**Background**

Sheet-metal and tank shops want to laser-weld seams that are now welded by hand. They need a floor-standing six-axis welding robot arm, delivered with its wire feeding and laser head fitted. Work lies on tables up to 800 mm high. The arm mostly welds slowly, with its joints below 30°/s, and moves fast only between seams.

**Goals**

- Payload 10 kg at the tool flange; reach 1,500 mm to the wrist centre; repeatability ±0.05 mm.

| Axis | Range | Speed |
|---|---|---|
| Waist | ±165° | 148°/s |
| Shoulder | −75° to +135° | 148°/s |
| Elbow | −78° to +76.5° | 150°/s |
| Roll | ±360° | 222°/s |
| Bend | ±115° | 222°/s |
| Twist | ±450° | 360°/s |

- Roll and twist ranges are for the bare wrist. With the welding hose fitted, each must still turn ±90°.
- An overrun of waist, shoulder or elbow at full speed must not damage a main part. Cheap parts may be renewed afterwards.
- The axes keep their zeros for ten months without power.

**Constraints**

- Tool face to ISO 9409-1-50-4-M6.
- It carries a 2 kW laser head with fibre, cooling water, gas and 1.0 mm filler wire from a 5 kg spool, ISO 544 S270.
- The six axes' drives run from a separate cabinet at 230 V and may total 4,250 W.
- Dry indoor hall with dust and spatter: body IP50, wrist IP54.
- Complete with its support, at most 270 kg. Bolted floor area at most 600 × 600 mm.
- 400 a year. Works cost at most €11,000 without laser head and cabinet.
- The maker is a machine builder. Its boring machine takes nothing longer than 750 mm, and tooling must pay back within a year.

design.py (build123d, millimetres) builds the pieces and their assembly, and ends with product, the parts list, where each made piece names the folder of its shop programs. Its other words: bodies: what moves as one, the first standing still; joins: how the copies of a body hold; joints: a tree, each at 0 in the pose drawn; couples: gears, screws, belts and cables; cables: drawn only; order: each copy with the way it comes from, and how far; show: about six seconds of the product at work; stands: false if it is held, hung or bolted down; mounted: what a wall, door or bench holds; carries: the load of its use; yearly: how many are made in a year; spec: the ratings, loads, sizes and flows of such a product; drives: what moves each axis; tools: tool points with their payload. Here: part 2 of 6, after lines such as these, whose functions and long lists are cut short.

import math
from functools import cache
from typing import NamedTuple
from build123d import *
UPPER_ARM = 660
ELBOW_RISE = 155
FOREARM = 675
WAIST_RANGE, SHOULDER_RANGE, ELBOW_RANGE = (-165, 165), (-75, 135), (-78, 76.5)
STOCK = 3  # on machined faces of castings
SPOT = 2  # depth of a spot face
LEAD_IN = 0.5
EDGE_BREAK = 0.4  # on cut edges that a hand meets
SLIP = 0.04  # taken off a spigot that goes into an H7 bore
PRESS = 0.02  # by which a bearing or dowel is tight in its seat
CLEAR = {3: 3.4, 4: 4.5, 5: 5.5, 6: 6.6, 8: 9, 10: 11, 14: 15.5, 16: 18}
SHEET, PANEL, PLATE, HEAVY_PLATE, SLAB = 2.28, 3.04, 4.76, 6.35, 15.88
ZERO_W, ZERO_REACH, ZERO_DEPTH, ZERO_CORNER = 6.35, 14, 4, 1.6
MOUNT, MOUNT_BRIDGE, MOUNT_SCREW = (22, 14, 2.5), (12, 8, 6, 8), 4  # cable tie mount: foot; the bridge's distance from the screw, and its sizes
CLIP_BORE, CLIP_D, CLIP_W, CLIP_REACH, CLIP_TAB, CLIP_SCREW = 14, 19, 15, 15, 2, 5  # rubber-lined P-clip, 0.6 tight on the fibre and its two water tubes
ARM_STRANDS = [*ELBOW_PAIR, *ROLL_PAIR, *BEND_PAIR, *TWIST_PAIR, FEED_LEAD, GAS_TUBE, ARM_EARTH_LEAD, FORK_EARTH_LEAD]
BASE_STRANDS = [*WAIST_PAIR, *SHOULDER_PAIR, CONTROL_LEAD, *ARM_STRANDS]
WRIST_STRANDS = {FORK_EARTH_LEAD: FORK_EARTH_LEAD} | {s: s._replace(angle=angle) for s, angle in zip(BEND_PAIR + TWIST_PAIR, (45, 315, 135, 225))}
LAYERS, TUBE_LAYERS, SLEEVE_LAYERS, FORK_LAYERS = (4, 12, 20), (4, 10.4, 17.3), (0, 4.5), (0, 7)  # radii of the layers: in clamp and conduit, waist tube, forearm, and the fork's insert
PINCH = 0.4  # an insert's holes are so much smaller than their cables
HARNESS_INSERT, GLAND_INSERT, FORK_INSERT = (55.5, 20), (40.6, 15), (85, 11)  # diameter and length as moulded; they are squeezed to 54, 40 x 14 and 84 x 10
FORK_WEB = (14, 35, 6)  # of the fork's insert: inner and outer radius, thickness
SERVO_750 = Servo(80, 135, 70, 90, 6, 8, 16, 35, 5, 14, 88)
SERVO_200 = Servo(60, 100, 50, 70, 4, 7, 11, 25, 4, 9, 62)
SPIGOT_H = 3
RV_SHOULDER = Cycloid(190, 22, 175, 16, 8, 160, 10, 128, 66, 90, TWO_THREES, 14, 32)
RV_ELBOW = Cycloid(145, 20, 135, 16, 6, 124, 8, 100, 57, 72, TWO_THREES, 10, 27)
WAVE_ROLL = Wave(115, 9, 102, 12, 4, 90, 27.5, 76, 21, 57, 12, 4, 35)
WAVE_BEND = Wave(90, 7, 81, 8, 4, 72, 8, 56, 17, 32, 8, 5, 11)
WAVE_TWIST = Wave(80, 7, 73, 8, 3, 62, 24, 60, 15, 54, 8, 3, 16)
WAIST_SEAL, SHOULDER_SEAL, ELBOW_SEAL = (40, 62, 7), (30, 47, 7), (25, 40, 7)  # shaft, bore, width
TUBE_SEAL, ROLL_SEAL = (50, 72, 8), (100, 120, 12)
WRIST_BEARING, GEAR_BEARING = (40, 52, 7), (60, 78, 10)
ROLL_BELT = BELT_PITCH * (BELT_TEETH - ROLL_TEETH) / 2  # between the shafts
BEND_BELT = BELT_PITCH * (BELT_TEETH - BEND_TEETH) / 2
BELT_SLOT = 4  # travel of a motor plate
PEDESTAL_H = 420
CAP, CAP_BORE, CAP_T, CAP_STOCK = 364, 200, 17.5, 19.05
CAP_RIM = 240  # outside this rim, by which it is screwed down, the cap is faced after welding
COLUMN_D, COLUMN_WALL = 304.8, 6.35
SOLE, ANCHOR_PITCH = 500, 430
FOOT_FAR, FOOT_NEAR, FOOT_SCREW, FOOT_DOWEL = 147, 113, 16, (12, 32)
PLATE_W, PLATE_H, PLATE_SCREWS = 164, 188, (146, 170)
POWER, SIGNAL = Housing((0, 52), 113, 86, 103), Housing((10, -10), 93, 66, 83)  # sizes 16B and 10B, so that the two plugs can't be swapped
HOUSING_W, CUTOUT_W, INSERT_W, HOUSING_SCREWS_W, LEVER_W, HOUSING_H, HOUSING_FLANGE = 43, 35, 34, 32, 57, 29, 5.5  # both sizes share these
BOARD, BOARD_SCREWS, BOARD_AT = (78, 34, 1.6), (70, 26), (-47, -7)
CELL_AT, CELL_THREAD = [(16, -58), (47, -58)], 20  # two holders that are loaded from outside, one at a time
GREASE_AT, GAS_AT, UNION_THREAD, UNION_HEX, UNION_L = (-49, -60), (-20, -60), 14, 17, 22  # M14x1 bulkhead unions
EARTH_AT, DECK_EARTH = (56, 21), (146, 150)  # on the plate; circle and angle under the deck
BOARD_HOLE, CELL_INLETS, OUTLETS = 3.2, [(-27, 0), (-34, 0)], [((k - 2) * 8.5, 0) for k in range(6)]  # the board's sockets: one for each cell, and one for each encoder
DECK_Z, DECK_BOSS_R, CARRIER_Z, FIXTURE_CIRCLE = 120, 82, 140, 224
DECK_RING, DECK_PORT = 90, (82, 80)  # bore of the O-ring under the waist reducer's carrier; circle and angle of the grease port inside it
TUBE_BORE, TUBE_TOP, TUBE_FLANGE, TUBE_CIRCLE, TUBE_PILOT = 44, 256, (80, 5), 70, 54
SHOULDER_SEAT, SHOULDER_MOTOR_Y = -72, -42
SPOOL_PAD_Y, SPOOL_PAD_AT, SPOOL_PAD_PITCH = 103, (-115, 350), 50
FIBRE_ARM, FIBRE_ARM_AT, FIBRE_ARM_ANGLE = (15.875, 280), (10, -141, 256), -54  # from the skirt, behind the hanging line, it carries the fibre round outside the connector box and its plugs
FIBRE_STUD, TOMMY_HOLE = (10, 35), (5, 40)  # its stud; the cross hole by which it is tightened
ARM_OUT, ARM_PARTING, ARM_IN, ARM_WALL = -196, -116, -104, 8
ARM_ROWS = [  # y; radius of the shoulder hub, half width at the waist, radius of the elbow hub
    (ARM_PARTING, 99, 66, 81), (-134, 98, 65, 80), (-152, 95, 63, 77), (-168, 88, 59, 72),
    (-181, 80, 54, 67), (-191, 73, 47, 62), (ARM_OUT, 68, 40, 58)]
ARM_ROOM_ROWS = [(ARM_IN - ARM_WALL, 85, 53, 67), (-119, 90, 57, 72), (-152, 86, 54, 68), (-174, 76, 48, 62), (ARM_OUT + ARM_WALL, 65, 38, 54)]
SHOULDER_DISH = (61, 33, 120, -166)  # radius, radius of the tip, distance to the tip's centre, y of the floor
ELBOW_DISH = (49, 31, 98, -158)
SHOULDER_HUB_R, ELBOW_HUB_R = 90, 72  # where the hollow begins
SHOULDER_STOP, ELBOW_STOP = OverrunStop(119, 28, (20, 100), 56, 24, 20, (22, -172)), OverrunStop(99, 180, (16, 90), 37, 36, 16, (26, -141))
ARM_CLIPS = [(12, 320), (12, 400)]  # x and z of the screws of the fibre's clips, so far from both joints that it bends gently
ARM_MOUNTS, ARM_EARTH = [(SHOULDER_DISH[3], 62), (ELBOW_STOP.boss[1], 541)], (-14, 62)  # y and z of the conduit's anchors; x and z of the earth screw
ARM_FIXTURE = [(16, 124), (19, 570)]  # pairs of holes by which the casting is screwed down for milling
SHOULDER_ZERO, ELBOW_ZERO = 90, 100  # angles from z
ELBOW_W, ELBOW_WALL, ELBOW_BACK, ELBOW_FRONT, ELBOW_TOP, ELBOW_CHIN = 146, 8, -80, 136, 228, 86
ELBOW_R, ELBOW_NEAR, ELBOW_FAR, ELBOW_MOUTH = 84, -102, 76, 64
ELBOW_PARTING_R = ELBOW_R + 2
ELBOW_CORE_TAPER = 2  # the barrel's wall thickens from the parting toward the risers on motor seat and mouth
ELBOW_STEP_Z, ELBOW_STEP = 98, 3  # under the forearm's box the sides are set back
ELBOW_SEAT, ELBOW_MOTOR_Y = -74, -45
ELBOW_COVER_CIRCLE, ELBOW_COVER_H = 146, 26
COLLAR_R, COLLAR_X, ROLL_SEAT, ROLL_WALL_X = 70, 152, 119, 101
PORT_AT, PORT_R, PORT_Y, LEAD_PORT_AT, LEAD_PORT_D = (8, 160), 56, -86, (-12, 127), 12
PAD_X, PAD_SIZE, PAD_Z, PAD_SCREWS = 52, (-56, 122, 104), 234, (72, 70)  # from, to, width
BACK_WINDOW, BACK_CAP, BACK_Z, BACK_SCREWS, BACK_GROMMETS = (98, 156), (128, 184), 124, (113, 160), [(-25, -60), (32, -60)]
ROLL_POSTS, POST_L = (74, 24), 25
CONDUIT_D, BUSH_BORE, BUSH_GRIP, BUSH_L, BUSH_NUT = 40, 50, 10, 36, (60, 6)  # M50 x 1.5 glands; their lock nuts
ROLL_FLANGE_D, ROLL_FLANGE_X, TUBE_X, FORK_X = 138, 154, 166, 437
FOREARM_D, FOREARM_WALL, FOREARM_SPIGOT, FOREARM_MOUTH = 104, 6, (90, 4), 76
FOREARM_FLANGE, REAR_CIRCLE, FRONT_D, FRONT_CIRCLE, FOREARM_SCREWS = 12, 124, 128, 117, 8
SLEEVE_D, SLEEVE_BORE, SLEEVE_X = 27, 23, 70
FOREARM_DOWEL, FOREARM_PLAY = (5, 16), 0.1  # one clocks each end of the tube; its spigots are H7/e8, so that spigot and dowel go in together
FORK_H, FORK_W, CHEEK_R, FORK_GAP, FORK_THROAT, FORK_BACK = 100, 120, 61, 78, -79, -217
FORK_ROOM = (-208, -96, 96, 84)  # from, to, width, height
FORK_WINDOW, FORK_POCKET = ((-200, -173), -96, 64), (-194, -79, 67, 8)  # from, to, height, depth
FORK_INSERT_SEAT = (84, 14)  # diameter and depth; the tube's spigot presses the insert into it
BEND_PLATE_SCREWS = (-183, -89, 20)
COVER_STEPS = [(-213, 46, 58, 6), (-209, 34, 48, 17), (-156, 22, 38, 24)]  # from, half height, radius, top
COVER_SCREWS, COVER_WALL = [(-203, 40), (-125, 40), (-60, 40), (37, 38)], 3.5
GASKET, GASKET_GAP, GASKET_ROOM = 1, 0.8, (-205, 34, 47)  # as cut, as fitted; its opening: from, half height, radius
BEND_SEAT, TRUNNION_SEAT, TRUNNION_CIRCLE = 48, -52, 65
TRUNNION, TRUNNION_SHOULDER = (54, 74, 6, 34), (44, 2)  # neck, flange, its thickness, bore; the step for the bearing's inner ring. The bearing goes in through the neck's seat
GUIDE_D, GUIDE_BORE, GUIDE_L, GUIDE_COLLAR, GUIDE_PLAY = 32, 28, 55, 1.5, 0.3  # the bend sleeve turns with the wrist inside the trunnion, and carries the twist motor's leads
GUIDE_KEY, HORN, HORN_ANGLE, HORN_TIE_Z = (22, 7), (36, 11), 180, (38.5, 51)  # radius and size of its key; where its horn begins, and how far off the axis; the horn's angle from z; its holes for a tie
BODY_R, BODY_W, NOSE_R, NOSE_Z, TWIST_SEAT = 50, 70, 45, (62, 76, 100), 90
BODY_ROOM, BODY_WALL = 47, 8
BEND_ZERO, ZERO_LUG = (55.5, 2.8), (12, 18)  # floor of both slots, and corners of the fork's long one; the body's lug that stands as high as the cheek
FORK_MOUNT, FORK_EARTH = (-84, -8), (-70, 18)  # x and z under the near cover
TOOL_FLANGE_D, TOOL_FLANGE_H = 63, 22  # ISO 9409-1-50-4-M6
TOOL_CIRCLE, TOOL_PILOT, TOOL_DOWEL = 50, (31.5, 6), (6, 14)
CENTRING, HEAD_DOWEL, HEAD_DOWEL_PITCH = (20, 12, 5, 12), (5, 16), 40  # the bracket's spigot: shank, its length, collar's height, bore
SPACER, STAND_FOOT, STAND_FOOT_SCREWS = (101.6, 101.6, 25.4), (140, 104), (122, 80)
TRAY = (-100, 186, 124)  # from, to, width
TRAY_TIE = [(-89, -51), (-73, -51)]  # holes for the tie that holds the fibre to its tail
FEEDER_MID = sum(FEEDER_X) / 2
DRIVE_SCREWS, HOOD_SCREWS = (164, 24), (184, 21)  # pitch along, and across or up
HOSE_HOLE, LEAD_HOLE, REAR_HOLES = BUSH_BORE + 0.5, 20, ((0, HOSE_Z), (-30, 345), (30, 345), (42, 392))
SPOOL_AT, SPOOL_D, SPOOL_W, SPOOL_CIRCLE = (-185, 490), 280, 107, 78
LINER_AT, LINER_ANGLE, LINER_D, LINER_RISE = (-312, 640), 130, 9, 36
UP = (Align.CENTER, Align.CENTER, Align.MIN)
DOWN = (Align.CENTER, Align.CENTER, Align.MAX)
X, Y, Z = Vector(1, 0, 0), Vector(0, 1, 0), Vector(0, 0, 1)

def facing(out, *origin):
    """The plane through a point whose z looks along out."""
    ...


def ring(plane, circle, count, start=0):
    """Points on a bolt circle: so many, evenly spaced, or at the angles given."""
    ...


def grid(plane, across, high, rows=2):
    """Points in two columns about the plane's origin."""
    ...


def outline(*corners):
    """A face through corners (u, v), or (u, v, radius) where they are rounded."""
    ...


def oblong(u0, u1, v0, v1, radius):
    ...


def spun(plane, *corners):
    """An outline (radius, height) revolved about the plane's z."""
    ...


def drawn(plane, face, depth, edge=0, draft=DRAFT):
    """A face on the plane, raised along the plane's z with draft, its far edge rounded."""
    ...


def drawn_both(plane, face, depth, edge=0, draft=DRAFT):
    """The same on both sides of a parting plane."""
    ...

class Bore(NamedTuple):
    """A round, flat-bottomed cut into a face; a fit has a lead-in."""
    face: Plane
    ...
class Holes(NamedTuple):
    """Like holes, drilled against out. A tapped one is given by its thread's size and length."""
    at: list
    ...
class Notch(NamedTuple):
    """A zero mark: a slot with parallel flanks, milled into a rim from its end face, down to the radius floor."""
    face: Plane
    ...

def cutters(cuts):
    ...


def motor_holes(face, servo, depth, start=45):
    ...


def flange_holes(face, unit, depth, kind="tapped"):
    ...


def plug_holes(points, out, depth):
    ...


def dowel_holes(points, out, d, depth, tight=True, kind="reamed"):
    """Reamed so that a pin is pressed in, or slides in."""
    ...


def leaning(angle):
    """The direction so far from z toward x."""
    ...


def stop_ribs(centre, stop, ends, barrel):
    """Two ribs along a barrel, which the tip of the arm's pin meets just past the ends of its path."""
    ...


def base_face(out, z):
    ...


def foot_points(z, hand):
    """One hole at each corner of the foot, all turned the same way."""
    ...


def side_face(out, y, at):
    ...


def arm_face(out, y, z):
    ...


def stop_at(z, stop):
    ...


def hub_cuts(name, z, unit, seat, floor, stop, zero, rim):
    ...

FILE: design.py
ARM_CUTS = {
    **hub_cuts("shoulder", 0, RV_SHOULDER, SHOULDER_SEAT, SHOULDER_DISH[3], SHOULDER_STOP, SHOULDER_ZERO, ARM_ROWS[0][1]),
    **hub_cuts("elbow", UPPER_ARM, RV_ELBOW, ELBOW_SEAT, ELBOW_DISH[3], ELBOW_STOP, ELBOW_ZERO, ARM_ROWS[0][3]),
    "tie mounts": Holes([Vector(0, y, z) for y, z in ARM_MOUNTS], -Y, MOUNT_SCREW, 11, "tapped"),
    "fibre clips": Holes([Vector(x, ARM_OUT, z) for x, z in ARM_CLIPS], -Y, CLIP_SCREW, ARM_WALL, "tapped through"),
    "earth screw": Holes([Vector(ARM_EARTH[0], SHOULDER_DISH[3], ARM_EARTH[1])], -Y, 4, 10, "tapped"),
    "fixture": Holes([Vector(side * x, ARM_IN, z) for x, z in ARM_FIXTURE for side in (-1, 1)], Y, CLEAR[6], ARM_IN - ELBOW_STOP.boss[1] + 1),
}


def bone(low, waist, high):
    """Two hubs and, on each side, one hollow arc that touches both and comes within waist of the centre line."""
    def along(r, hub):
        return math.sqrt((r + hub) ** 2 - (r + waist) ** 2)

    r = 1000
    for _ in range(40):
        r *= (UPPER_ARM / (along(r, low) + along(r, high))) ** 2
    centre = Vector(r + waist, along(r, low))
    a = centre.normalized() * low
    b = Vector(0, UPPER_ARM) + (centre - Vector(0, UPPER_ARM)).normalized() * high
    with BuildSketch() as sketch:
        with BuildLine():
            ThreePointArc((-a.X, a.Y), (0, -low), a)
            ThreePointArc(a, (waist, centre.Y), b)
            ThreePointArc(b, (0, UPPER_ARM + high), (-b.X, b.Y))
            ThreePointArc((-b.X, b.Y), (-waist, centre.Y), (-a.X, a.Y))
        make_face()
    return sketch.face()


def teardrop(dish, z, turn, grow=0):
    r, tip, far = dish[0] + grow, dish[1] + grow, dish[2]
    lean = (r - tip) / far
    side = math.sqrt(1 - lean * lean)
    a, b = (r * side, r * lean), (tip * side, far + tip * lean)
    with BuildSketch() as sketch:
        with BuildLine():
            ThreePointArc((-a[0], a[1]), (0, -r), a)
            Line(a, b)
            ThreePointArc(b, (0, far + tip), (-b[0], b[1]))
            Line((-b[0], b[1]), (-a[0], a[1]))
        make_face()
    return sketch.face().rotate(Axis.Z, turn).translate((0, z))


DISHES = ((SHOULDER_DISH, 0, 0), (ELBOW_DISH, UPPER_ARM, 180))


@cache
def arm_outer():
    widest = ARM_ROWS[0][1:]
    back = [(ARM_PARTING, 0), (ARM_IN - 6, 0.6), (ARM_IN - 2, 2.4), (ARM_IN, 6)]  # y, inset
    with BuildPart() as outer:
        loft([Plane.XZ.offset(-y) * bone(*sizes) for y, *sizes in ARM_ROWS])
        loft([Plane.XZ.offset(-y) * bone(*(v - inset for v in widest)) for y, inset in back])
    return outer.part


@cache
def arm_room():
    """The hollow between the hubs, which the two dishes open for the conduit."""
    with BuildPart() as room:
        loft([Plane.XZ.offset(-y) * bone(*sizes) for y, *sizes in ARM_ROOM_ROWS], ruled=True)
        for z, r in ((0, SHOULDER_HUB_R), (UPPER_ARM, ELBOW_HUB_R)):
            with Locations(arm_face(Y, 0, z)):
                Cylinder(r + 3, 600, mode=Mode.SUBTRACT)
        for z, stop in ((0, SHOULDER_STOP), (UPPER_ARM, ELBOW_STOP)):
            r, high = stop.boss[0], ARM_IN - stop.boss[1]
            add(spun(facing(-Y, *stop_at(z, stop)), (0, 0), (r + 3, 0), (r + 1, high, 2), (0, high)), mode=Mode.SUBTRACT)
        for dish, z, turn in DISHES:
            add(drawn(Plane.XZ.offset(-dish[3]), teardrop(dish, z, turn), dish[3] - ARM_OUT + 1, draft=-2))
    return room.part


def arm_pockets():
    """The reducers' cases turn in these."""
    def pocket(z, unit, seat):
        floor, r = seat - unit.face + 4, unit.body / 2 + 3
        return spun(arm_face(Y, 0, z), (0, floor), (r, floor, 2), (r + 1, ARM_IN + 1), (0, ARM_IN + 1))

    return [pocket(0, RV_SHOULDER, SHOULDER_SEAT), pocket(UPPER_ARM, RV_ELBOW, ELBOW_SEAT)]


def make_upper_arm():
    with BuildPart() as arm:
        add(arm_outer())
        add([arm_room(), *arm_pockets()], mode=Mode.SUBTRACT)
        add(cutters(ARM_CUTS), mode=Mode.SUBTRACT)
    return arm.part


# ======== Elbow housing: x runs along the forearm, ELBOW_RISE above the origin

def roll_face(out, x):
    return facing(out, x, 0, ELBOW_RISE)


def elbow_face(out, y):
    return facing(out, 0, y, 0)


ELBOW_PILOT_Y = ELBOW_SEAT + RV_ELBOW.pilot + 1
ELBOW_BACK_FACE = facing(-X, ELBOW_BACK, 0, BACK_Z)
PAD_FACE = facing(Z, PAD_X, 0, PAD_Z)
ELBOW_CUTS = {
    "flange room": Bore(elbow_face(-Y, ELBOW_NEAR), RV_ELBOW.flange + 2, ELBOW_SEAT - ELBOW_NEAR),
    "pilot": Bore(elbow_face(-Y, ELBOW_SEAT), RV_ELBOW.body, RV_ELBOW.pilot + 1, True),
    "motor seat": Bore(elbow_face(Y, ELBOW_MOTOR_Y + STOCK), 112, STOCK),
    "motor spigot": Bore(elbow_face(Y, ELBOW_MOTOR_Y), SERVO_750.spigot, SPIGOT_H + 1, True),
    "seal": Bore(elbow_face(Y, ELBOW_MOTOR_Y - SPIGOT_H - 1), ELBOW_SEAL[1], ELBOW_SEAL[2] + 1, True),
    "gear way": Bore(elbow_face(-Y, ELBOW_PILOT_Y), ELBOW_SEAL[0] + 9, ELBOW_MOTOR_Y - ELBOW_PILOT_Y),
    "roll seal": Bore(roll_face(X, COLLAR_X), ROLL_SEAL[1], ROLL_SEAL[2], True),
    "roll flange room": Bore(roll_face(X, COLLAR_X), WAVE_ROLL.flange + 1, COLLAR_X - ROLL_SEAT),
    "roll pilot": Bore(roll_face(X, ROLL_SEAT), WAVE_ROLL.body, ROLL_SEAT - ROLL_WALL_X + 1, True),
    "conduit bush": Bore(side_face(-Y, PORT_Y, PORT_AT), BUSH_BORE + 0.5, 26),
    "lead bush": Holes([side_face(-Y, PORT_Y, LEAD_PORT_AT).origin], -Y, LEAD_PORT_D, 26),
    "reducer": flange_holes(elbow_face(-Y, ELBOW_SEAT), RV_ELBOW, 16.5),
    "motor": motor_holes(elbow_face(Y, ELBOW_MOTOR_Y), SERVO_750, 13.5),
    "plug": plug_holes([(0, ELBOW_MOTOR_Y, -49)], Y, ELBOW_MOTOR_Y - ELBOW_PILOT_Y + STOCK),
    "cover": Holes(ring(elbow_face(Y, ELBOW_FAR), ELBOW_COVER_CIRCLE, 4), Y, 5, 11, "tapped"),
    "roll reducer": flange_holes(roll_face(X, ROLL_SEAT), WAVE_ROLL, 12),
    "back cap": Holes(grid(ELBOW_BACK_FACE, *BACK_SCREWS, 3), -X, 4, 9, "tapped"),
    "pad": Holes(grid(PAD_FACE, *PAD_SCREWS), Z, 6, 20, "tapped through"),
    "stand foot": Holes(grid(PAD_FACE, *STAND_FOOT_SCREWS), Z, 5, 11, "tapped"),
    "elbow zero mark": Notch(elbow_face(-Y, ELBOW_NEAR), leaning(ELBOW_ZERO), ARM_ROWS[0][3] - ZERO_DEPTH, 10),
    "roll zero mark": Notch(roll_face(X, COLLAR_X), -Y, ROLL_FLANGE_D / 2 - ZERO_DEPTH, 10),
}
BACK_STEP_Z = BACK_Z - BACK_CAP[1] / 2 - 1  # where the milled back face ends above the barrel


def elbow_side(inset=0):
    return outline((ELBOW_BACK + 2 + inset * 1.7, 0, 20 - inset), (ELBOW_R - 4 - inset, 0, 20 - inset), (ELBOW_FRONT - inset, ELBOW_CHIN + inset / 3, 30 - inset),
                   (ELBOW_FRONT - inset, ELBOW_TOP + 2 - inset, 24 - inset), (ELBOW_BACK + 2 + inset * 1.7, ELBOW_TOP + 2 - inset, 20 - inset))


def elbow_set_back(half, z):
    """What each side loses below z."""
    with BuildPart() as waste:
        extrude(Plane.YZ * outline((half - ELBOW_STEP, -20), (half + 5, -20), (half + 5, z + 5), (half - ELBOW_STEP, z - ELBOW_STEP, 3)), 200, both=True)
        mirror(about=Plane.XZ)
    return waste.part


@cache
def elbow_outer():
    half = ELBOW_W / 2
    with BuildPart() as outer:
        add(drawn_both(Plane.XZ, elbow_side(), half - ELBOW_STEP, 16))
        add(spun(elbow_face(Y, 0), (0, ELBOW_NEAR - STOCK), (ELBOW_R - 1, ELBOW_NEAR - STOCK), (ELBOW_PARTING_R, 0), (ELBOW_R, ELBOW_FAR + STOCK), (0, ELBOW_FAR + STOCK)))
        fillet(outer.edges(Select.NEW), 12)
        add(drawn_both(Plane.XZ, elbow_side(), half, 16) - elbow_set_back(half, ELBOW_STEP_Z))
        add(spun(roll_face(X, 0), (0, ROLL_WALL_X), (COLLAR_R, ROLL_WALL_X), (COLLAR_R, COLLAR_X + STOCK), (0, COLLAR_X + STOCK)))
        fillet(outer.edges(Select.NEW), 14)
        add(spun(side_face(-Y, PORT_Y, PORT_AT), (0, -24), (PORT_R + 3, -24), (PORT_R - 4, 2, 8), (0, 2)))
        fillet(outer.edges(Select.NEW), 8)
        add(drawn_both(Plane.XZ, oblong(*PAD_SIZE[:2], ELBOW_TOP - 6, PAD_Z + STOCK, 3), PAD_SIZE[2] / 2, 2))
        fillet(outer.edges(Select.NEW), 3)
        add(drawn_both(Plane.XZ, oblong(ELBOW_BACK - 4, ELBOW_BACK + 30, BACK_STEP_Z - 8, ELBOW_TOP - 6, 5), BACK_CAP[0] / 2 + 2, 3))  # frame of the back cap
        fillet(outer.edges(Select.NEW), 3)
        add(stop_ribs(Vector(), ELBOW_STOP, [ELBOW_STOP.angle - limit for limit in ELBOW_RANGE[::-1]], ELBOW_R))
    return outer.part


@cache
def elbow_room():
    """One hollow for the elbow and roll motors, and the pockets of their reducers."""
    top = ELBOW_MOTOR_Y + STOCK
    motor_seat = [(0, top), (52.5, top), (57, top - 5)]
    with BuildPart() as room:
        add(drawn_both(Plane.XZ, elbow_side(ELBOW_WALL), ELBOW_W / 2 - ELBOW_WALL, 9))
        add(elbow_set_back(ELBOW_W / 2 - ELBOW_WALL, ELBOW_STEP_Z + 4), mode=Mode.SUBTRACT)
        add(spun(elbow_face(Y, 0), *motor_seat, (ELBOW_R - 2, top - 5), (ELBOW_R - 2, ELBOW_NEAR), (0, ELBOW_NEAR)), mode=Mode.SUBTRACT)
        with Locations(elbow_face(Y, ELBOW_FAR - 17)):
            Cylinder(ELBOW_R - 2, 100, align=UP, mode=Mode.SUBTRACT)
        with BuildSketch(roll_face(X, ROLL_WALL_X)):
            Circle(COLLAR_R - 4)
            with Locations((0, -36)):
                Rectangle(200, 200, align=(Align.CENTER, Align.MIN))
        extrude(amount=100, mode=Mode.SUBTRACT)
        middle = ELBOW_PARTING_R - ELBOW_WALL
        ends = middle - ELBOW_CORE_TAPER
        add(spun(elbow_face(Y, 0), *motor_seat, (ends, top - 5, 10), (middle, 0), (ends, ELBOW_FAR - 26, 8), (ELBOW_MOUTH, ELBOW_FAR - 17, 4), (ELBOW_MOUTH, ELBOW_FAR + STOCK),
                 (0, ELBOW_FAR + STOCK)))
        flange, pilot = RV_ELBOW.flange / 2 + 1 - STOCK, RV_ELBOW.body / 2 - STOCK
        add(spun(elbow_face(Y, 0), (0, ELBOW_NEAR - STOCK), (flange, ELBOW_NEAR - STOCK), (flange - 1, ELBOW_SEAT - STOCK), (pilot, ELBOW_SEAT - STOCK), (pilot - 1, ELBOW_PILOT_Y - STOCK),
                 (14, ELBOW_PILOT_Y - STOCK), (14, top), (0, top)))
        flange, pilot = WAVE_ROLL.flange / 2 - STOCK, WAVE_ROLL.body / 2 - STOCK
        add(spun(roll_face(X, 0), (0, ROLL_WALL_X - 2), (pilot, ROLL_WALL_X - 2), (pilot, ROLL_SEAT + STOCK), (flange, ROLL_SEAT + STOCK), (flange, COLLAR_X + STOCK), (0, COLLAR_X + STOCK)))
        extrude(ELBOW_BACK_FACE.offset(-30) * oblong(-BACK_WINDOW[0] / 2, BACK_WINDOW[0] / 2, -BACK_WINDOW[1] / 2, BACK_WINDOW[1] / 2, 10), 35)
    return room.part


def make_elbow_housing():
    with BuildPart() as housing:
        add(elbow_outer())
        add(elbow_room(), mode=Mode.SUBTRACT)
        for face in (elbow_face(-Y, ELBOW_NEAR), elbow_face(Y, ELBOW_FAR), roll_face(X, COLLAR_X), PAD_FACE):
            split(bisect_by=face, keep=Keep.BOTTOM)
        with Locations((ELBOW_BACK, 0, BACK_STEP_Z)):
            Box(10, 200, 200, align=(Align.MAX, Align.CENTER, Align.MIN), mode=Mode.SUBTRACT)
        with Locations(side_face(-Y, PORT_Y, PORT_AT)):
            Cylinder(PORT_R, STOCK, align=UP, mode=Mode.SUBTRACT)
        add(cutters(ELBOW_CUTS), mode=Mode.SUBTRACT)
    return housing.part


# ======== Forearm tube: z runs from its rear face to the fork

FOREARM_L = FORK_X - TUBE_X
FOREARM_CUTS = {
    "rear screws": Holes(ring(base_face(-Z, 0), REAR_CIRCLE, FOREARM_SCREWS, 22.5), -Z, CLEAR[5], FOREARM_FLANGE + 1),
    "front screws": Holes(ring(base_face(Z, FOREARM_L), FRONT_CIRCLE, FOREARM_SCREWS, 22.5), Z, CLEAR[5], FOREARM_FLANGE + 1),
    "rear dowel": dowel_holes(ring(base_face(Z, 0), REAR_CIRCLE, 1), -Z, FOREARM_DOWEL[0], FOREARM_FLANGE, False),
    "front dowel": dowel_holes(ring(base_face(Z, FOREARM_L), FRONT_CIRCLE, 1), Z, FOREARM_DOWEL[0], FOREARM_FLANGE, False),
}


def forearm_room():
    r, mouth, end = FOREARM_D / 2 - FOREARM_WALL, FOREARM_MOUTH / 2, FOREARM_SPIGOT[1] + STOCK
    return spun(Plane.XY, (0, -end), (mouth, -end), (mouth, 10, 8), (r, 30, 20), (r - 1, FOREARM_L - 30, 20), (mouth, FOREARM_L - 10, 8), (mouth, FOREARM_L + end), (0, FOREARM_L + end))


def forearm_outer():
    r, end, spigot = FOREARM_D / 2, FOREARM_SPIGOT[1] + STOCK, FOREARM_SPIGOT[0] / 2 + STOCK
    rear, front, thick = ROLL_FLANGE_D / 2 + STOCK, FRONT_D / 2 + STOCK, FOREARM_FLANGE + SPOT
    return spun(Plane.XY, (0, -end), (spigot, -end), (spigot + 2, -SPOT - 2), (rear, -SPOT), (rear, thick), (r + 1, thick + 2, 4),
                (r - 1, FOREARM_L - thick - 2, 3), (front, FOREARM_L - thick), (front, FOREARM_L + SPOT), (spigot + 2, FOREARM_L + SPOT + 2), (spigot, FOREARM_L + end), (0, FOREARM_L + end))


class TubeEnd(NamedTuple):
    """What is turned on one end of the forearm tube, as (radius, z): spigot, face and rim, and behind the flange the seat of the screws with its bevelled step."""
    z: float
    out: int
    d: float
    circle: float

    def front(self):
        spigot, long, r = (FOREARM_SPIGOT[0] - FOREARM_PLAY) / 2, FOREARM_SPIGOT[1], self.d / 2
        return [(x, self.z + self.out * z) for x, z in ((spigot - LEAD_IN, long), (spigot, long - LEAD_IN), (spigot, 0), (r - LEAD_IN, 0), (r, -LEAD_IN), (r, LEAD_IN - FOREARM_FLANGE))]

    def back(self):
        shoulder, seat = (self.circle - CLEAR[5]) / 2 - 2, self.z - self.out * FOREARM_FLANGE
        return [(x, seat - self.out * z) for x, z in ((shoulder - SPOT, 8), (shoulder - SPOT, 2 * SPOT), (shoulder, SPOT), (shoulder, 0), (self.d / 2 - LEAD_IN, 0))]

    def waste(self):
        front, back, far = self.front(), self.back(), self.z + self.out * 20
        return spun(Plane.XY, (0, front[0][1]), *front, *back[::-1], (self.d, back[0][1]), (self.d, far), (0, far))


FOREARM_ENDS = TubeEnd(0, -1, ROLL_FLANGE_D, REAR_CIRCLE), TubeEnd(FOREARM_L, 1, FRONT_D, FRONT_CIRCLE)


def make_forearm_tube():
    with BuildPart() as tube:
        add(forearm_outer())
        add([forearm_room(), *(end.waste() for end in FOREARM_ENDS)], mode=Mode.SUBTRACT)
        add(cutters(FOREARM_CUTS), mode=Mode.SUBTRACT)
    return tube.part


# ======== Wrist fork

FORK_FACE = facing(-X, FORK_X - FOREARM, 0, 0)
BEND_MOTOR_Y = FORK_W / 2 - FORK_POCKET[3]


def cover_holes(side):
    return Holes([Vector(x, side * FORK_W / 2, way * z) for x, z in COVER_SCREWS for way in (-1, 1)], Y * side, 4, 9, "tapped")

FORK_CUTS = {
    "tube recess": Bore(FORK_FACE, FOREARM_SPIGOT[0], FOREARM_SPIGOT[1] + 1, True),
    "insert seat": Bore(FORK_FACE.offset(-FOREARM_SPIGOT[1] - 1), FORK_INSERT_SEAT[0], FORK_INSERT_SEAT[1] - FOREARM_SPIGOT[1] - 1, True),
    "reducer room": Bore(elbow_face(Y, FORK_W / 2), WAVE_BEND.flange + 1, FORK_W / 2 - BEND_SEAT),
    "reducer pilot": Bore(elbow_face(Y, BEND_SEAT), WAVE_BEND.body, BEND_SEAT - FORK_GAP / 2 + 1, True),
    "trunnion room": Bore(elbow_face(-Y, -FORK_W / 2), TRUNNION[1] + 1, FORK_W / 2 + TRUNNION_SEAT),
    "trunnion pilot": Bore(elbow_face(-Y, TRUNNION_SEAT), TRUNNION[0], -TRUNNION_SEAT - FORK_GAP / 2 + 1, True),
    "tube screws": Holes(ring(FORK_FACE, FRONT_CIRCLE, FOREARM_SCREWS, 22.5), -X, 5, 14, "tapped"),
    "tube dowel": dowel_holes(ring(FORK_FACE, FRONT_CIRCLE, 1), -X, FOREARM_DOWEL[0], FOREARM_DOWEL[1] / 2),
    "reducer": flange_holes(elbow_face(Y, BEND_SEAT), WAVE_BEND, BEND_SEAT - FORK_GAP / 2 + 1, "tapped through"),
    "trunnion": Holes(ring(elbow_face(-Y, TRUNNION_SEAT), TRUNNION_CIRCLE, 4, 45), -Y, 4, -TRUNNION_SEAT - FORK_GAP / 2 + 1, "tapped through"),
    "motor plate": Holes([Vector(x, BEND_MOTOR_Y, way * BEND_PLATE_SCREWS[2]) for x in BEND_PLATE_SCREWS[:2] for way in (-1, 1)], Y, 4, 9, "tapped"),
    "far cover": cover_holes(1),
    "near cover": cover_holes(-1),
    "tie mount": Holes([side_face(-Y, -FORK_W / 2, FORK_MOUNT).origin], -Y, MOUNT_SCREW, 11, "tapped"),
    "earth screw": Holes([side_face(-Y, -FORK_W / 2, FORK_EARTH).origin], -Y, 4, 10, "tapped"),
    "zero mark": Notch(elbow_face(-Y, -FORK_W / 2), Z, BEND_ZERO[0], (FORK_W - FORK_GAP) / 2, BEND_ZERO[1]),
}


def keyhole(back, half, r, corner, blend):
    """A bar that ends in a round about the origin."""
    with BuildSketch() as sketch:
        Circle(r)
        with Locations((back / 2, 0)):
            Rectangle(-back, 2 * half)
        fillet(sketch.vertices().group_by(Axis.X)[0], corner)
        fillet(sketch.vertices().filter_by(lambda v: abs(v.X + math.sqrt(r * r - half * half)) < 0.01), blend)
    return sketch.face()


@cache
def fork_outer():
    back, half = FORK_X - FOREARM - STOCK, FORK_W / 2 + STOCK
    with BuildPart() as outer:
        extrude(Plane.XZ * keyhole(FORK_BACK, FORK_H / 2, CHEEK_R, 8, 24), half, both=True)
        fillet(outer.faces().filter_by(Axis.Y).edges(), 5)
        add(spun(facing(X, 0, 0, 0), (0, back), (FRONT_D / 2 + 0.5, back), (FRONT_D / 2 + 0.5, back + 21, 10), (FORK_H / 2 - 3, back + 90), (0, back + 90)))
        add(drawn_both(Plane.XY, oblong(FORK_THROAT, 100, -FORK_GAP / 2, FORK_GAP / 2, 6), CHEEK_R + 5, draft=-1), mode=Mode.SUBTRACT)
        fillet(outer.edges(Select.NEW), 3)
    return outer.part


@cache
def fork_room():
    """The bend motor's room, with a window in each side and a way in from the tube."""
    x0, x1, wide, high = FORK_ROOM
    with BuildPart() as room:
        add(drawn_both(Plane.XY, oblong(x0, x1, -wide / 2, wide / 2 - 12, 8), high / 2 - 9, 4))
        add(drawn_both(Plane.XY, oblong(x0 + 12, x1 - 2, 16 - wide / 2, wide / 2 - 16, 8), high / 2, 6))
        for start, way in zip(FORK_WINDOW[0], (-Y, Y)):
            extrude(Plane.XZ * oblong(start, FORK_WINDOW[1], -FORK_WINDOW[2] / 2, FORK_WINDOW[2] / 2, 4), FORK_W / 2 + STOCK + 2, dir=way)
        with Locations(FORK_FACE.offset(STOCK)):
            Cylinder(FOREARM_MOUTH / 2 - 6, 50, align=DOWN)
    return room.part


def make_wrist_fork():
    with BuildPart() as fork:
        add(fork_outer())
        add(fork_room(), mode=Mode.SUBTRACT)
        split(bisect_by=FORK_FACE, keep=Keep.BOTTOM)
        for side in (-1, 1):
            with Locations((FORK_BACK - 1, side * (FORK_W / 2 + 5), 0)):
                Box(400, 10, 200, align=(Align.MIN, Align.CENTER, Align.CENTER), mode=Mode.SUBTRACT)
        extrude(Plane.XZ.offset(-FORK_W / 2) * oblong(*FORK_POCKET[:2], -FORK_POCKET[2] / 2, FORK_POCKET[2] / 2, 7), FORK_POCKET[3], mode=Mode.SUBTRACT)
        add(cutters(FORK_CUTS), mode=Mode.SUBTRACT)
    return fork.part


FORK_COVER_STOCK = 2
FORK_COVER_CUTS = {"screws": Holes([Vector(x, way * z, 3) for x, z in COVER_SCREWS for way in (-1, 1)], Z, CLEAR[4], 4, sink=(8, 15))}


def fork_cover_steps(steps, inset=0):
    with BuildPart() as body:
        for back, half, r, top in steps:
            add(drawn(Plane.XY.offset(-FORK_COVER_STOCK), keyhole(back + inset, half - inset, r - inset, 9 - inset, 12 + inset), top + FORK_COVER_STOCK - inset, 2 if top < 10 else 4 - inset / 2, 3))
            if top > steps[0][3]:
                fillet(body.edges(Select.NEW).filter_by(lambda e: e.center().Z > 0), 2)
    return body.part


def make_fork_cover():
    with BuildPart() as cover:
        add(fork_cover_steps(COVER_STEPS))
        add(fork_cover_steps(COVER_STEPS[1:], COVER_WALL), mode=Mode.SUBTRACT)
        split(bisect_by=Plane.XY)
        add(cutters(FORK_COVER_CUTS), mode=Mode.SUBTRACT)
    return cover.part


def make_fork_gasket():
    with BuildPart() as gasket:
        with BuildSketch():
            back, half, r, _ = COVER_STEPS[0]
            add(keyhole(back - 0.5, half + 0.5, r + 0.5, 9, 12))
            add(keyhole(*GASKET_ROOM, 6, 15), mode=Mode.SUBTRACT)
            with Locations([(p.X, p.Y) for p in FORK_COVER_CUTS["screws"].at]):
                Circle(CLEAR[4] / 2, mode=Mode.SUBTRACT)
        extrude(amount=GASKET, dir=Z)
    return gasket.part


# ======== Wrist body

BEND_FACE_Y = BEND_SEAT - WAVE_BEND.face
BEARING_Y = -BODY_W / 2 + 1
GUIDE_SEAT = BEARING_Y + WRIST_BEARING[2] + GUIDE_COLLAR
BODY_CUTS = {
    "output face": Bore(elbow_face(Y, BODY_W / 2 + 1), WAVE_BEND.body + 4, 2, above=1),
    "output recess": Bore(elbow_face(Y, BODY_W / 2 - 1), WAVE_BEND.output, BODY_W / 2 - 1 - BEND_FACE_Y, True),
    "bearing face": Bore(elbow_face(-Y, BEARING_Y - 2), WRIST_BEARING[1] + 12, 2, above=1),
    "bearing seat": Bore(elbow_face(-Y, BEARING_Y), WRIST_BEARING[1] - PRESS, WRIST_BEARING[2] + GUIDE_COLLAR, True),
    "key way": Bore(elbow_face(-Y, BEARING_Y), WRIST_BEARING[1] - 4, 14),
    "sleeve key": Bore(facing(-Y, *(leaning(HORN_ANGLE) * GUIDE_KEY[0] + Y * GUIDE_SEAT)), GUIDE_KEY[1], 4),
    "reducer room": Bore(base_face(Z, NOSE_Z[2]), WAVE_TWIST.flange + 1, NOSE_Z[2] - TWIST_SEAT),
    "reducer pilot": Bore(base_face(Z, TWIST_SEAT), WAVE_TWIST.body, WAVE_TWIST.back + 1, True),
    "output screws": Holes(ring(elbow_face(-Y, BEND_FACE_Y - 5), WAVE_BEND.out_circle, WAVE_BEND.out_screws), -Y, CLEAR[WAVE_BEND.out_screw], 6, sink=(9.5, 5)),
    "reducer": flange_holes(base_face(Z, TWIST_SEAT), WAVE_TWIST, 10),
    "bend zero mark": Notch(elbow_face(-Y, -BODY_W / 2 - 1), -X, BEND_ZERO[0], 10),
    "twist zero mark": Notch(base_face(Z, NOSE_Z[2]), X, WAVE_TWIST.flange / 2 - 2, 6),  # right through the rim
}


def body_side(inset, top):
    """A round about the bend axis that tapers toward the nose."""
    r, neck = BODY_R - inset, NOSE_R - 8 - inset
    with BuildSketch(Plane.XZ) as side:
        Circle(r)
        Polygon((0.5 - r, 6), (r - 0.5, 6), (neck, top), (-neck, top), align=None)
    return side.sketch


@cache
def body_outer():
    waist, wide, nose = NOSE_Z
    with BuildPart() as outer:
        extrude(body_side(0, wide + 2), BODY_W / 2 + 2, both=True)
        add(drawn_both(Plane.YZ, oblong(-BODY_W / 2 - 1, BODY_W / 2 + 1, -BODY_R - 20, nose, 5), BODY_R + 5), mode=Mode.INTERSECT)
        add(spun(Plane.XY, (0, waist - 4), (BODY_W / 2 - 4, waist - 4), (NOSE_R, wide, 6), (NOSE_R, nose + STOCK), (0, nose + STOCK)))
        lug = facing(-X, 6 - BODY_R, (1 + ZERO_LUG[0] - BODY_W) / 2, 0)
        add(drawn(lug, oblong(-ZERO_LUG[0] / 2, ZERO_LUG[0] / 2, -ZERO_LUG[1] / 2, ZERO_LUG[1] / 2, 2), CHEEK_R - BODY_R + 6))
    return outer.part


@cache
def body_room():
    with BuildPart() as room:
        extrude(body_side(BODY_WALL, TWIST_SEAT - WAVE_TWIST.back + 2), BODY_ROOM / 2, both=True)
        fillet(room.faces().filter_by(Axis.Y).edges(), 3)
        add(spun(elbow_face(-Y, 0), (0, 0), (WRIST_BEARING[1] / 2 - 6, 0), (WRIST_BEARING[1] / 2 - 6, BODY_W / 2 + 2), (0, BODY_W / 2 + 2)))
        add(spun(Plane.XY, (0, TWIST_SEAT - WAVE_TWIST.back + 1), (WAVE_TWIST.body / 2 - 2, TWIST_SEAT - WAVE_TWIST.back + 1), (WAVE_TWIST.body / 2 - 2, NOSE_Z[2] + STOCK), (0, NOSE_Z[2] + STOCK)))
    return room.part


def make_wrist_body():
    with BuildPart() as body:
        add(body_outer())
        add(body_room(), mode=Mode.SUBTRACT)
        split(bisect_by=base_face(Z, NOSE_Z[2]), keep=Keep.BOTTOM)
        add(cutters(BODY_CUTS), mode=Mode.SUBTRACT)
    return body.part


# ======== Turned pieces

CABLE_TUBE_CUTS = {"screws": Holes(ring(base_face(-Z, -TUBE_FLANGE[1]), TUBE_CIRCLE, 3), -Z, CLEAR[4], TUBE_FLANGE[1]),
                   "fitting's room": Bore(facing(-Z, *ring(base_face(-Z, -TUBE_FLANGE[1]), DECK_PORT[0], 1, DECK_PORT[1])[0]), 17, TUBE_FLANGE[1] + 0.5)}
CABLE_TUBE_OUTSIDE = [(TUBE_SEAL[0] / 2 - 1, TUBE_TOP - DECK_Z), (TUBE_SEAL[0] / 2, TUBE_TOP - DECK_Z - 3), (TUBE_SEAL[0] / 2, CARRIER_Z - DECK_Z + 2), ((TUBE_PILOT - SLIP) / 2, CARRIER_Z - DECK_Z - 2),
                      ((TUBE_PILOT - SLIP) / 2, 0), (TUBE_FLANGE[0] / 2, 0), (TUBE_FLANGE[0] / 2, -TUBE_FLANGE[1])]
CABLE_TUBE_INSIDE = [(TUBE_BORE / 2 + 1, TUBE_TOP - DECK_Z), (TUBE_BORE / 2, TUBE_TOP - DECK_Z - 1), (TUBE_BORE / 2, 1 - TUBE_FLANGE[1]), (TUBE_BORE / 2 + 1, -TUBE_FLANGE[1])]

ROLL_FACE_X = ROLL_SEAT + WAVE_ROLL.face
ROLL_TOP, ROLL_WEB, ROLL_LIP, ROLL_WELL = TUBE_X - ROLL_FACE_X, 8, 3, 68
ROLL_FLANGE_CUTS = {
    "output screws": Holes(ring(base_face(Z, ROLL_WEB), WAVE_ROLL.out_circle, WAVE_ROLL.out_screws), Z, CLEAR[4], ROLL_WEB),
    "tube screws": Holes(ring(base_face(Z, ROLL_TOP), REAR_CIRCLE, FOREARM_SCREWS, 22.5), Z, 5, TUBE_X - ROLL_FLANGE_X, "tapped through"),
    "tube dowel": dowel_holes(ring(base_face(Z, ROLL_TOP), REAR_CIRCLE, 1), Z, FOREARM_DOWEL[0], FOREARM_DOWEL[1] / 2),
    "zero mark": Notch(base_face(Z, ROLL_TOP), -X, ROLL_FLANGE_D / 2 - ZERO_DEPTH, TUBE_X - ROLL_FLANGE_X + 0.5),
}
ROLL_FLANGE_OUTSIDE = [(ROLL_FLANGE_D / 2 - LEAD_IN, ROLL_TOP), (ROLL_FLANGE_D / 2, ROLL_TOP - LEAD_IN), (ROLL_FLANGE_D / 2, ROLL_FLANGE_X - ROLL_FACE_X), (ROLL_SEAL[0] / 2, ROLL_FLANGE_X - ROLL_FACE_X),
                       (ROLL_SEAL[0] / 2, 2.5 - ROLL_LIP), (ROLL_SEAL[0] / 2 - 1, -ROLL_LIP)]
ROLL_FLANGE_INSIDE = [(FOREARM_SPIGOT[0] / 2 + LEAD_IN, ROLL_TOP), (FOREARM_SPIGOT[0] / 2, ROLL_TOP - LEAD_IN), (FOREARM_SPIGOT[0] / 2, ROLL_TOP - FOREARM_SPIGOT[1] - 1), (ROLL_WELL / 2, ROLL_TOP - FOREARM_SPIGOT[1] - 1),
                      (ROLL_WELL / 2, ROLL_WEB), (SLEEVE_D / 2 + LEAD_IN, ROLL_WEB), (SLEEVE_D / 2, ROLL_WEB - LEAD_IN), (SLEEVE_D / 2, 0), (WAVE_ROLL.output / 2, 0), (WAVE_ROLL.output / 2, LEAD_IN - ROLL_LIP),
                      (WAVE_ROLL.output / 2 + LEAD_IN, -ROLL_LIP)]

SLEEVE_L, SLEEVE_COLLAR, SLEEVE_PRESS = ROLL_FACE_X + ROLL_WEB - SLEEVE_X, (33, 3), 0.08
BARB_R, BARB_Z = SLEEVE_D / 2 + 0.35, ROLL_WEB + 0.1  # it snaps in behind the roll flange's web
SLEEVE_OUTSIDE = [(SLEEVE_D / 2 - 0.8, SLEEVE_L), (SLEEVE_D / 2 - 0.3, SLEEVE_L - LEAD_IN), (SLEEVE_D / 2 - 0.3, BARB_Z + 4), (BARB_R, BARB_Z + 1), (BARB_R, BARB_Z),
                  ((SLEEVE_D + SLEEVE_PRESS) / 2, BARB_Z), ((SLEEVE_D + SLEEVE_PRESS) / 2, 0), (SLEEVE_COLLAR[0] / 2, 0), (SLEEVE_COLLAR[0] / 2, -SLEEVE_COLLAR[1])]
SLEEVE_INSIDE = [(SLEEVE_BORE / 2, SLEEVE_L), (SLEEVE_BORE / 2, 1 - SLEEVE_COLLAR[1]), (SLEEVE_BORE / 2 + 1, -SLEEVE_COLLAR[1])]

TRUNNION_FLOAT = 0.5  # the bend reducer locates the wrist, so this bearing slides on its journal
TRUNNION_NECK = BEARING_Y - TRUNNION_SEAT - TRUNNION_FLOAT
TRUNNION_L, TRUNNION_JOURNAL = TRUNNION_NECK + TRUNNION_FLOAT + WRIST_BEARING[2], WRIST_BEARING[0] - SLIP / 2
TRUNNION_CUTS = {"screws": Holes(ring(base_face(-Z, -TRUNNION[2]), TRUNNION_CIRCLE, 4, 45), -Z, CLEAR[4], TRUNNION[2])}
TRUNNION_STEP = TRUNNION_NECK - TRUNNION_SHOULDER[1]
TRUNNION_OUTSIDE = [(WRIST_BEARING[0] / 2 - LEAD_IN, TRUNNION_L), (TRUNNION_JOURNAL / 2, TRUNNION_L - LEAD_IN), (TRUNNION_JOURNAL / 2, TRUNNION_NECK), (TRUNNION_SHOULDER[0] / 2, TRUNNION_NECK),
                    (TRUNNION_SHOULDER[0] / 2, TRUNNION_STEP), (TRUNNION[0] / 2 - LEAD_IN, TRUNNION_STEP), ((TRUNNION[0] - SLIP) / 2, TRUNNION_STEP - LEAD_IN), ((TRUNNION[0] - SLIP) / 2, 0),
                    (TRUNNION[1] / 2, 0), (TRUNNION[1] / 2, -TRUNNION[2])]
TRUNNION_INSIDE = [(TRUNNION[3] / 2 + 1, TRUNNION_L), (TRUNNION[3] / 2, TRUNNION_L - 1), (TRUNNION[3] / 2, 4 - TRUNNION[2]), (TRUNNION[3] / 2 + 4, -TRUNNION[2])]

TWIST_SPIGOT, TOOL_WAY = (45, 4), 12
TOOL_FACE = base_face(Z, TOOL_FLANGE_H)
TOOL_FLANGE_CUTS = {
    "output screws": Holes(ring(base_face(Z, 7), WAVE_TWIST.out_circle, WAVE_TWIST.out_screws, 22.5), Z, CLEAR[3], 7, sink=(6, TOOL_FLANGE_H - 7)),
    "tool screws": Holes(ring(TOOL_FACE, TOOL_CIRCLE, 4, 45), Z, 6, 11, "tapped"),
    "dowel": dowel_holes(ring(TOOL_FACE, TOOL_CIRCLE, 1, 90), Z, TOOL_DOWEL[0], TOOL_DOWEL[1] / 2),
    "zero mark": Notch(base_face(-Z, 0), X, TOOL_FLANGE_D / 2 - ZERO_DEPTH - 2, 12),
}
TOOL_FLANGE_OUTSIDE = [(TOOL_FLANGE_D / 2 - LEAD_IN, TOOL_FLANGE_H), (TOOL_FLANGE_D / 2, TOOL_FLANGE_H - LEAD_IN), (TOOL_FLANGE_D / 2, LEAD_IN), (TOOL_FLANGE_D / 2 - LEAD_IN, 0)]
TOOL_FLANGE_INSIDE = [(TOOL_PILOT[0] / 2 + LEAD_IN, TOOL_FLANGE_H), (TOOL_PILOT[0] / 2, TOOL_FLANGE_H - LEAD_IN), (TOOL_PILOT[0] / 2, TOOL_FLANGE_H - TOOL_PILOT[1]), (TOOL_WAY, TOOL_FLANGE_H - TOOL_PILOT[1]),
                      (TOOL_WAY, TWIST_SPIGOT[1] + 0.5), (TWIST_SPIGOT[0] / 2, TWIST_SPIGOT[1] + 0.5), (TWIST_SPIGOT[0] / 2, LEAD_IN), (TWIST_SPIGOT[0] / 2 + LEAD_IN, 0)]

CENTRING_SHANK, CENTRING_COLLAR = (CENTRING[0] + PRESS) / 2, (TOOL_PILOT[0] - PRESS) / 2
CENTRING_OUTSIDE = [(CENTRING_SHANK - LEAD_IN, CENTRING[1]), (CENTRING_SHANK, CENTRING[1] - LEAD_IN), (CENTRING_SHANK, 0), (CENTRING_COLLAR, 0), (CENTRING_COLLAR, LEAD_IN - CENTRING[2]), (CENTRING_COLLAR - LEAD_IN, -CENTRING[2])]
CENTRING_INSIDE = [(CENTRING[3] / 2, CENTRING[1]), (CENTRING[3] / 2, -CENTRING[2])]


def turned(outside, inside, cuts=None):
    """A ring from its two outlines, each listed from the top down, and its holes."""
    with BuildPart() as piece:
        revolve(Plane.XZ * outline(*outside, *inside[::-1]), Axis.Z)
        if cuts:
            add(cutters(cuts), mode=Mode.SUBTRACT)
    return piece.part


def make_cable_tube():
    return turned(CABLE_TUBE_OUTSIDE, CABLE_TUBE_INSIDE, CABLE_TUBE_CUTS)


def make_roll_flange():
    return turned(ROLL_FLANGE_OUTSIDE, ROLL_FLANGE_INSIDE, ROLL_FLANGE_CUTS)


def make_roll_sleeve():
    return turned(SLEEVE_OUTSIDE, SLEEVE_INSIDE)


def make_trunnion():
    return turned(TRUNNION_OUTSIDE, TRUNNION_INSIDE, TRUNNION_CUTS)


def make_tool_flange():
    return turned(TOOL_FLANGE_OUTSIDE, TOOL_FLANGE_INSIDE, TOOL_FLANGE_CUTS)


def make_centring_spigot():
    return turned(CENTRING_OUTSIDE, CENTRING_INSIDE)


# ======== What holds the cables

def insert(size, strands, layers):
    """A rubber plug with a hole for each cable. The knife cuts through which the cables are laid in are left out"""
    with BuildPart() as plug:
        with BuildSketch():
            Circle(size[0] / 2)
            for s in strands:
                with Locations(X.rotate(Axis.Z, s.angle) * layers[s.layer]):
                    Circle((s.d - PINCH) / 2, mode=Mode.SUBTRACT)
        extrude(amount=size[1] / 2, both=True)
    return plug.part


def make_harness_insert():
    return insert(HARNESS_INSERT, BASE_STRANDS, LAYERS)


def make_gland_insert():
    return insert(GLAND_INSERT, ARM_STRANDS, LAYERS)


def make_fork_insert():
    """A hub that grips the cables, a web, and a rim that is squeezed in its seat."""
    hub, rim, web = FORK_WEB
    low, floor = -FORK_INSERT[1] / 2, FORK_INSERT[1] / 2 - web
    with BuildPart() as plug:
        add(insert(FORK_INSERT, WRIST_STRANDS.values(), FORK_LAYERS))
        add(spun(Plane.XY, (hub, low), (rim, low), (rim - 1, floor, 2), (hub + 1, floor, 2)), mode=Mode.SUBTRACT)
    return plug.part


def make_bend_sleeve():
    """Its collar is keyed to the wrist body and held by the bearing's outer ring; the coil's inner end is tied to its horn."""
    bore, r, seat = GUIDE_BORE / 2, GUIDE_D / 2, -BODY_ROOM / 2 - GUIDE_SEAT
    pilot, collar, top = (BODY_CUTS["key way"].d - GUIDE_PLAY) / 2, WRIST_BEARING[1] / 2 - GUIDE_PLAY, seat + GUIDE_COLLAR
    with BuildPart() as sleeve:
        add(spun(Plane.XY, (bore, 0, 5), (pilot, 0), (pilot, seat), (collar, seat), (collar, top), (pilot - 1, top), (pilot - 2, top - 1), (r, top - 1, 1), (r, GUIDE_L), (bore, GUIDE_L)))
        with Locations((GUIDE_KEY[0], 0)):
            Cylinder(GUIDE_KEY[1] / 2 - GUIDE_PLAY, seat, align=UP)
        with Locations((HORN[1], 0, HORN[0])):
            Box(GUIDE_D, GUIDE_D + 2, GUIDE_L, align=(Align.MAX, Align.CENTER, Align.MIN), mode=Mode.SUBTRACT)
        fillet(sleeve.edges().filter_by(Axis.Z).filter_by(lambda e: abs(e.center().X - HORN[1]) < 0.01), 0.6)
        with Locations([facing(X, r, 0, z) for z in HORN_TIE_Z]):
            Box(4, 2.4, 8, mode=Mode.SUBTRACT)
    return sleeve.part


FIBRE_ARM_CUTS = {
    "stud": Holes([Vector()], -Z, FIBRE_STUD[0], 23, "tapped"),
    "clip": Holes([Z * FIBRE_ARM[1]], Z, CLIP_SCREW, 12, "tapped"),
    "tommy bar": Holes([Vector(0, FIBRE_ARM[0] / 2, TOMMY_HOLE[1])], Y, TOMMY_HOLE[0], FIBRE_ARM[0]),
}


def make_fibre_arm():
    with BuildPart() as arm:
        Cylinder(FIBRE_ARM[0] / 2, FIBRE_ARM[1], align=UP)
        add(cutters(FIBRE_ARM_CUTS), mode=Mode.SUBTRACT)
    return arm.part


# ======== Flat pieces: a cut outline with its openings, and what is drilled afterwards

def top_holes(points, thick, d, kind="tapped through"):
    return Holes([Vector(p.X, p.Y, thick) for p in map(Vector, points)], Z, d, thick, kind)


def flat(blank, thick, cuts=None):
    with BuildPart() as plate:
        extrude(blank, thick, dir=Z)
        if cuts:
            add(cutters(cuts), mode=Mode.SUBTRACT)
    return plate.part


def about(point):
    return Plane((*point, 0))


FIXTURE_POINTS = ring(Plane.XY, (CAP_BORE + CAP_RIM) / 2, 4, 45)  # cap and sole are screwed to one plate for milling
CAP_CUTS = {
    "foot bolts": top_holes(foot_points(0, 1), CAP_T, FOOT_SCREW),
    "foot dowels": dowel_holes(foot_points(CAP_T, -1)[::2], Z, FOOT_DOWEL[0], CAP_T),
    "fixture": top_holes(FIXTURE_POINTS, CAP_STOCK, CLEAR[6], "through"),
}


def cap_blank():
    with BuildSketch() as blank:
        RectangleRounded(CAP, CAP, 8)
        Circle(CAP_BORE / 2, mode=Mode.SUBTRACT)
    return blank.face()


def make_pedestal_cap():
    with BuildPart() as cap:
        extrude(cap_blank(), CAP_T, dir=Z)
        chamfer([edge for face in cap.faces().filter_by(Axis.Z) for edge in face.outer_wire().edges()], EDGE_BREAK)
        add(tube(CAP_BORE, CAP_RIM, CAP_T, CAP_STOCK))
        add(cutters(CAP_CUTS), mode=Mode.SUBTRACT)
    return cap.part


SOLE_CUTS = {"fixture": top_holes(FIXTURE_POINTS, SLAB, CLEAR[6], "through")}  # inside the column


def sole_blank():
    with BuildSketch() as blank:
        RectangleRounded(SOLE, SOLE, 25)
        with GridLocations(ANCHOR_PITCH, ANCHOR_PITCH, 2, 2):
            Circle(11, mode=Mode.SUBTRACT)  # M20 floor anchors
    return blank.face()


def make_pedestal_sole():
    with BuildPart() as sole:
        extrude(sole_blank(), SLAB, dir=Z)
        chamfer([edge for face in sole.faces().filter_by(Axis.Z) for edge in face.outer_wire().edges()], EDGE_BREAK)
        add(cutters(SOLE_CUTS), mode=Mode.SUBTRACT)
    return sole.part


COLUMN_L = PEDESTAL_H - SLAB - CAP_T


def make_pedestal_column():
    with BuildPart() as column:
        with BuildSketch():
            Circle(COLUMN_D / 2)
            Circle(COLUMN_D / 2 - COLUMN_WALL, mode=Mode.SUBTRACT)
        extrude(amount=COLUMN_L)
    return column.part


STANDOFF_D, STANDOFF_L = 4.2, 10
CONNECTOR_PLATE_CUTS = {
    "housings": top_holes([p for h in (POWER, SIGNAL) for p in grid(about(h.at), h.screws, HOUSING_SCREWS_W)], PLATE, 4),
    "earth screw": top_holes([EARTH_AT], PLATE, 4),
    "standoffs": top_holes(grid(about(BOARD_AT), *BOARD_SCREWS[::-1]), PLATE, STANDOFF_D, "through"),
}


def connector_blank():
    with BuildSketch() as blank:
        RectangleRounded(PLATE_W, PLATE_H, 8)
        with Locations(grid(Plane.XY, *PLATE_SCREWS, 3)):
            Circle(CLEAR[5] / 2, mode=Mode.SUBTRACT)
        for housing in (POWER, SIGNAL):
            with Locations(housing.at):
                RectangleRounded(housing.cutout, CUTOUT_W, 2, mode=Mode.SUBTRACT)
        with Locations(GREASE_AT, GAS_AT):
            Circle(UNION_THREAD / 2 + 0.25, mode=Mode.SUBTRACT)
        with Locations(CELL_AT):
            Circle(CELL_THREAD / 2 + 0.25, mode=Mode.SUBTRACT)
    return blank.face()


def make_connector_plate():
    return flat(connector_blank(), PLATE, CONNECTOR_PLATE_CUTS)


def back_cover_blank():
    with BuildSketch() as blank:
        RectangleRounded(*BACK_CAP, 10)
        with Locations(grid(Plane.XY, *BACK_SCREWS, 3)):
            Circle(CLEAR[4] / 2, mode=Mode.SUBTRACT)
        with Locations(BACK_GROMMETS):
            Circle(LEAD_HOLE / 2, mode=Mode.SUBTRACT)
    return blank.face()


def make_back_cover():
    return flat(back_cover_blank(), PANEL)


def make_battery_board():
    with BuildPart() as board:
        with BuildSketch():
            Rectangle(*BOARD[:2])
            with GridLocations(*BOARD_SCREWS, 2, 2):
                Circle(BOARD_HOLE / 2, mode=Mode.SUBTRACT)
        extrude(amount=BOARD[2])
    return board.part


MOTOR_PLATE_CUTS = {"motor": top_holes(ring(Plane.XY, SERVO_200.circle, 4, 45), PLATE, SERVO_200.screw),
                    "spigot": top_holes([(0, 0)], PLATE, SERVO_200.spigot, "through")}
ROLL_SLOTS = grid(about((ROLL_BELT, 0)), *ROLL_POSTS[::-1])
BEND_SLOTS = [Vector(x + BEND_BELT, way * BEND_PLATE_SCREWS[2]) for x in BEND_PLATE_SCREWS[:2] for way in (-1, 1)]


def motor_plate_blank(corners, slots):
    with BuildSketch() as blank:
        add(outline(*corners))
        Circle(SERVO_200.spigot / 2 - 0.4, mode=Mode.SUBTRACT)
        with Locations(slots):
            SlotCenterToCenter(BELT_SLOT, 4.8, mode=Mode.SUBTRACT)
    return blank.face()


def roll_plate_blank():
    """A fork: the wrist cables pass between its prongs."""
    side, end, half, gap = ROLL_POSTS[0] / 2 + 8, ROLL_BELT + ROLL_POSTS[1] / 2 + 10, SERVO_200.frame / 2 + 2, 22
    right = [(-half, -half, 5), (half, -half, 8), (end - 46, -side, 8), (end, -side, 5), (end, -gap, 4), (ROLL_BELT - gap, -gap, 16)]
    return motor_plate_blank(right + [(x, -y, r) for x, y, r in right[::-1]], ROLL_SLOTS)


def bend_plate_blank():
    back, front, half = FORK_POCKET[0] + BEND_BELT + 2, FORK_POCKET[1] + BEND_BELT - 1.5, SERVO_200.frame / 2 + 2
    return motor_plate_blank([(back, -half, 7), (front, -half, 7), (front, half, 7), (back, half, 7)], BEND_SLOTS)


def make_roll_motor_plate():
    return flat(roll_plate_blank(), PLATE, MOTOR_PLATE_CUTS)


def make_bend_motor_plate():
    return flat(bend_plate_blank(), PLATE, MOTOR_PLATE_CUTS)


STAND_POINTS = grid(about((PAD_X, 0)), *PAD_SCREWS)
DRIVE_POINTS = grid(about((FEEDER_MID, 0)), *DRIVE_SCREWS)
TRAY_CUTS = {"wire drive": top_holes(DRIVE_POINTS, HEAVY_PLATE, 5)}
SPACER_CUTS = {"screws": top_holes(grid(Plane.XY, *PAD_SCREWS), SPACER[2], CLEAR[6], "through")}


def tray_blank():
    with BuildSketch() as blank:
        add(oblong(*TRAY[:2], -TRAY[2] / 2, TRAY[2] / 2, 5))
        with Locations(*STAND_POINTS, *TRAY_TIE):
            Circle(CLEAR[6] / 2, mode=Mode.SUBTRACT)
    return blank.face()


def make_feeder_tray():
    return flat(tray_blank(), HEAVY_PLATE, TRAY_CUTS)


def make_feeder_stand():
    with BuildSketch() as block:
        Rectangle(*SPACER[:2])
    return flat(block.face(), SPACER[2], SPACER_CUTS)

def stand_foot_blank():
    with BuildSketch() as blank:
        RectangleRounded(*STAND_FOOT, 5)
        for pitch, m in ((PAD_SCREWS, 6), (STAND_FOOT_SCREWS, 5)):
            with GridLocations(*pitch, 2, 2):
                Circle(CLEAR[m] / 2, mode=Mode.SUBTRACT)
    return blank.face()


def make_stand_foot():
    return flat(stand_foot_blank(), HEAVY_PLATE)


LINER_PLANE = Plane((*LINER_AT, 0)).rotated((0, 0, LINER_ANGLE))
CLAMP_PITCH = 30
SPOOL_POINTS = ring(about(SPOOL_AT), SPOOL_CIRCLE, 4, 20)
SPOOL_BRACKET_CUTS = {"liner clamp": top_holes(ring(LINER_PLANE, CLAMP_PITCH, 2, 90), HEAVY_PLATE, 5)}


def spool_blank():
    """A cranked strip: up from the turret to the spool, then back to the liner's clamp."""
    (px, pz), (sx, sz) = SPOOL_PAD_AT, SPOOL_AT
    tip = [(*tuple(LINER_PLANE.from_local_coords((30, side * 30)))[:2], 14) for side in (-1, 1)]
    with BuildSketch() as blank:
        add(outline((px - 42, pz - 42, 10), (px + 42, pz - 42, 10), (px + 42, pz + 50, 40), (sx + 50, sz + 45, 60), (sx - 28, sz + 84, 80), *tip, (sx - 66, sz - 10, 80), (px - 42, pz + 20, 60)))
        with Locations(grid(about(SPOOL_PAD_AT), SPOOL_PAD_PITCH, SPOOL_PAD_PITCH) + SPOOL_POINTS):
            Circle(CLEAR[8] / 2, mode=Mode.SUBTRACT)
    return blank.face()


def make_spool_bracket():
    return flat(spool_blank(), HEAVY_PLATE, SPOOL_BRACKET_CUTS)
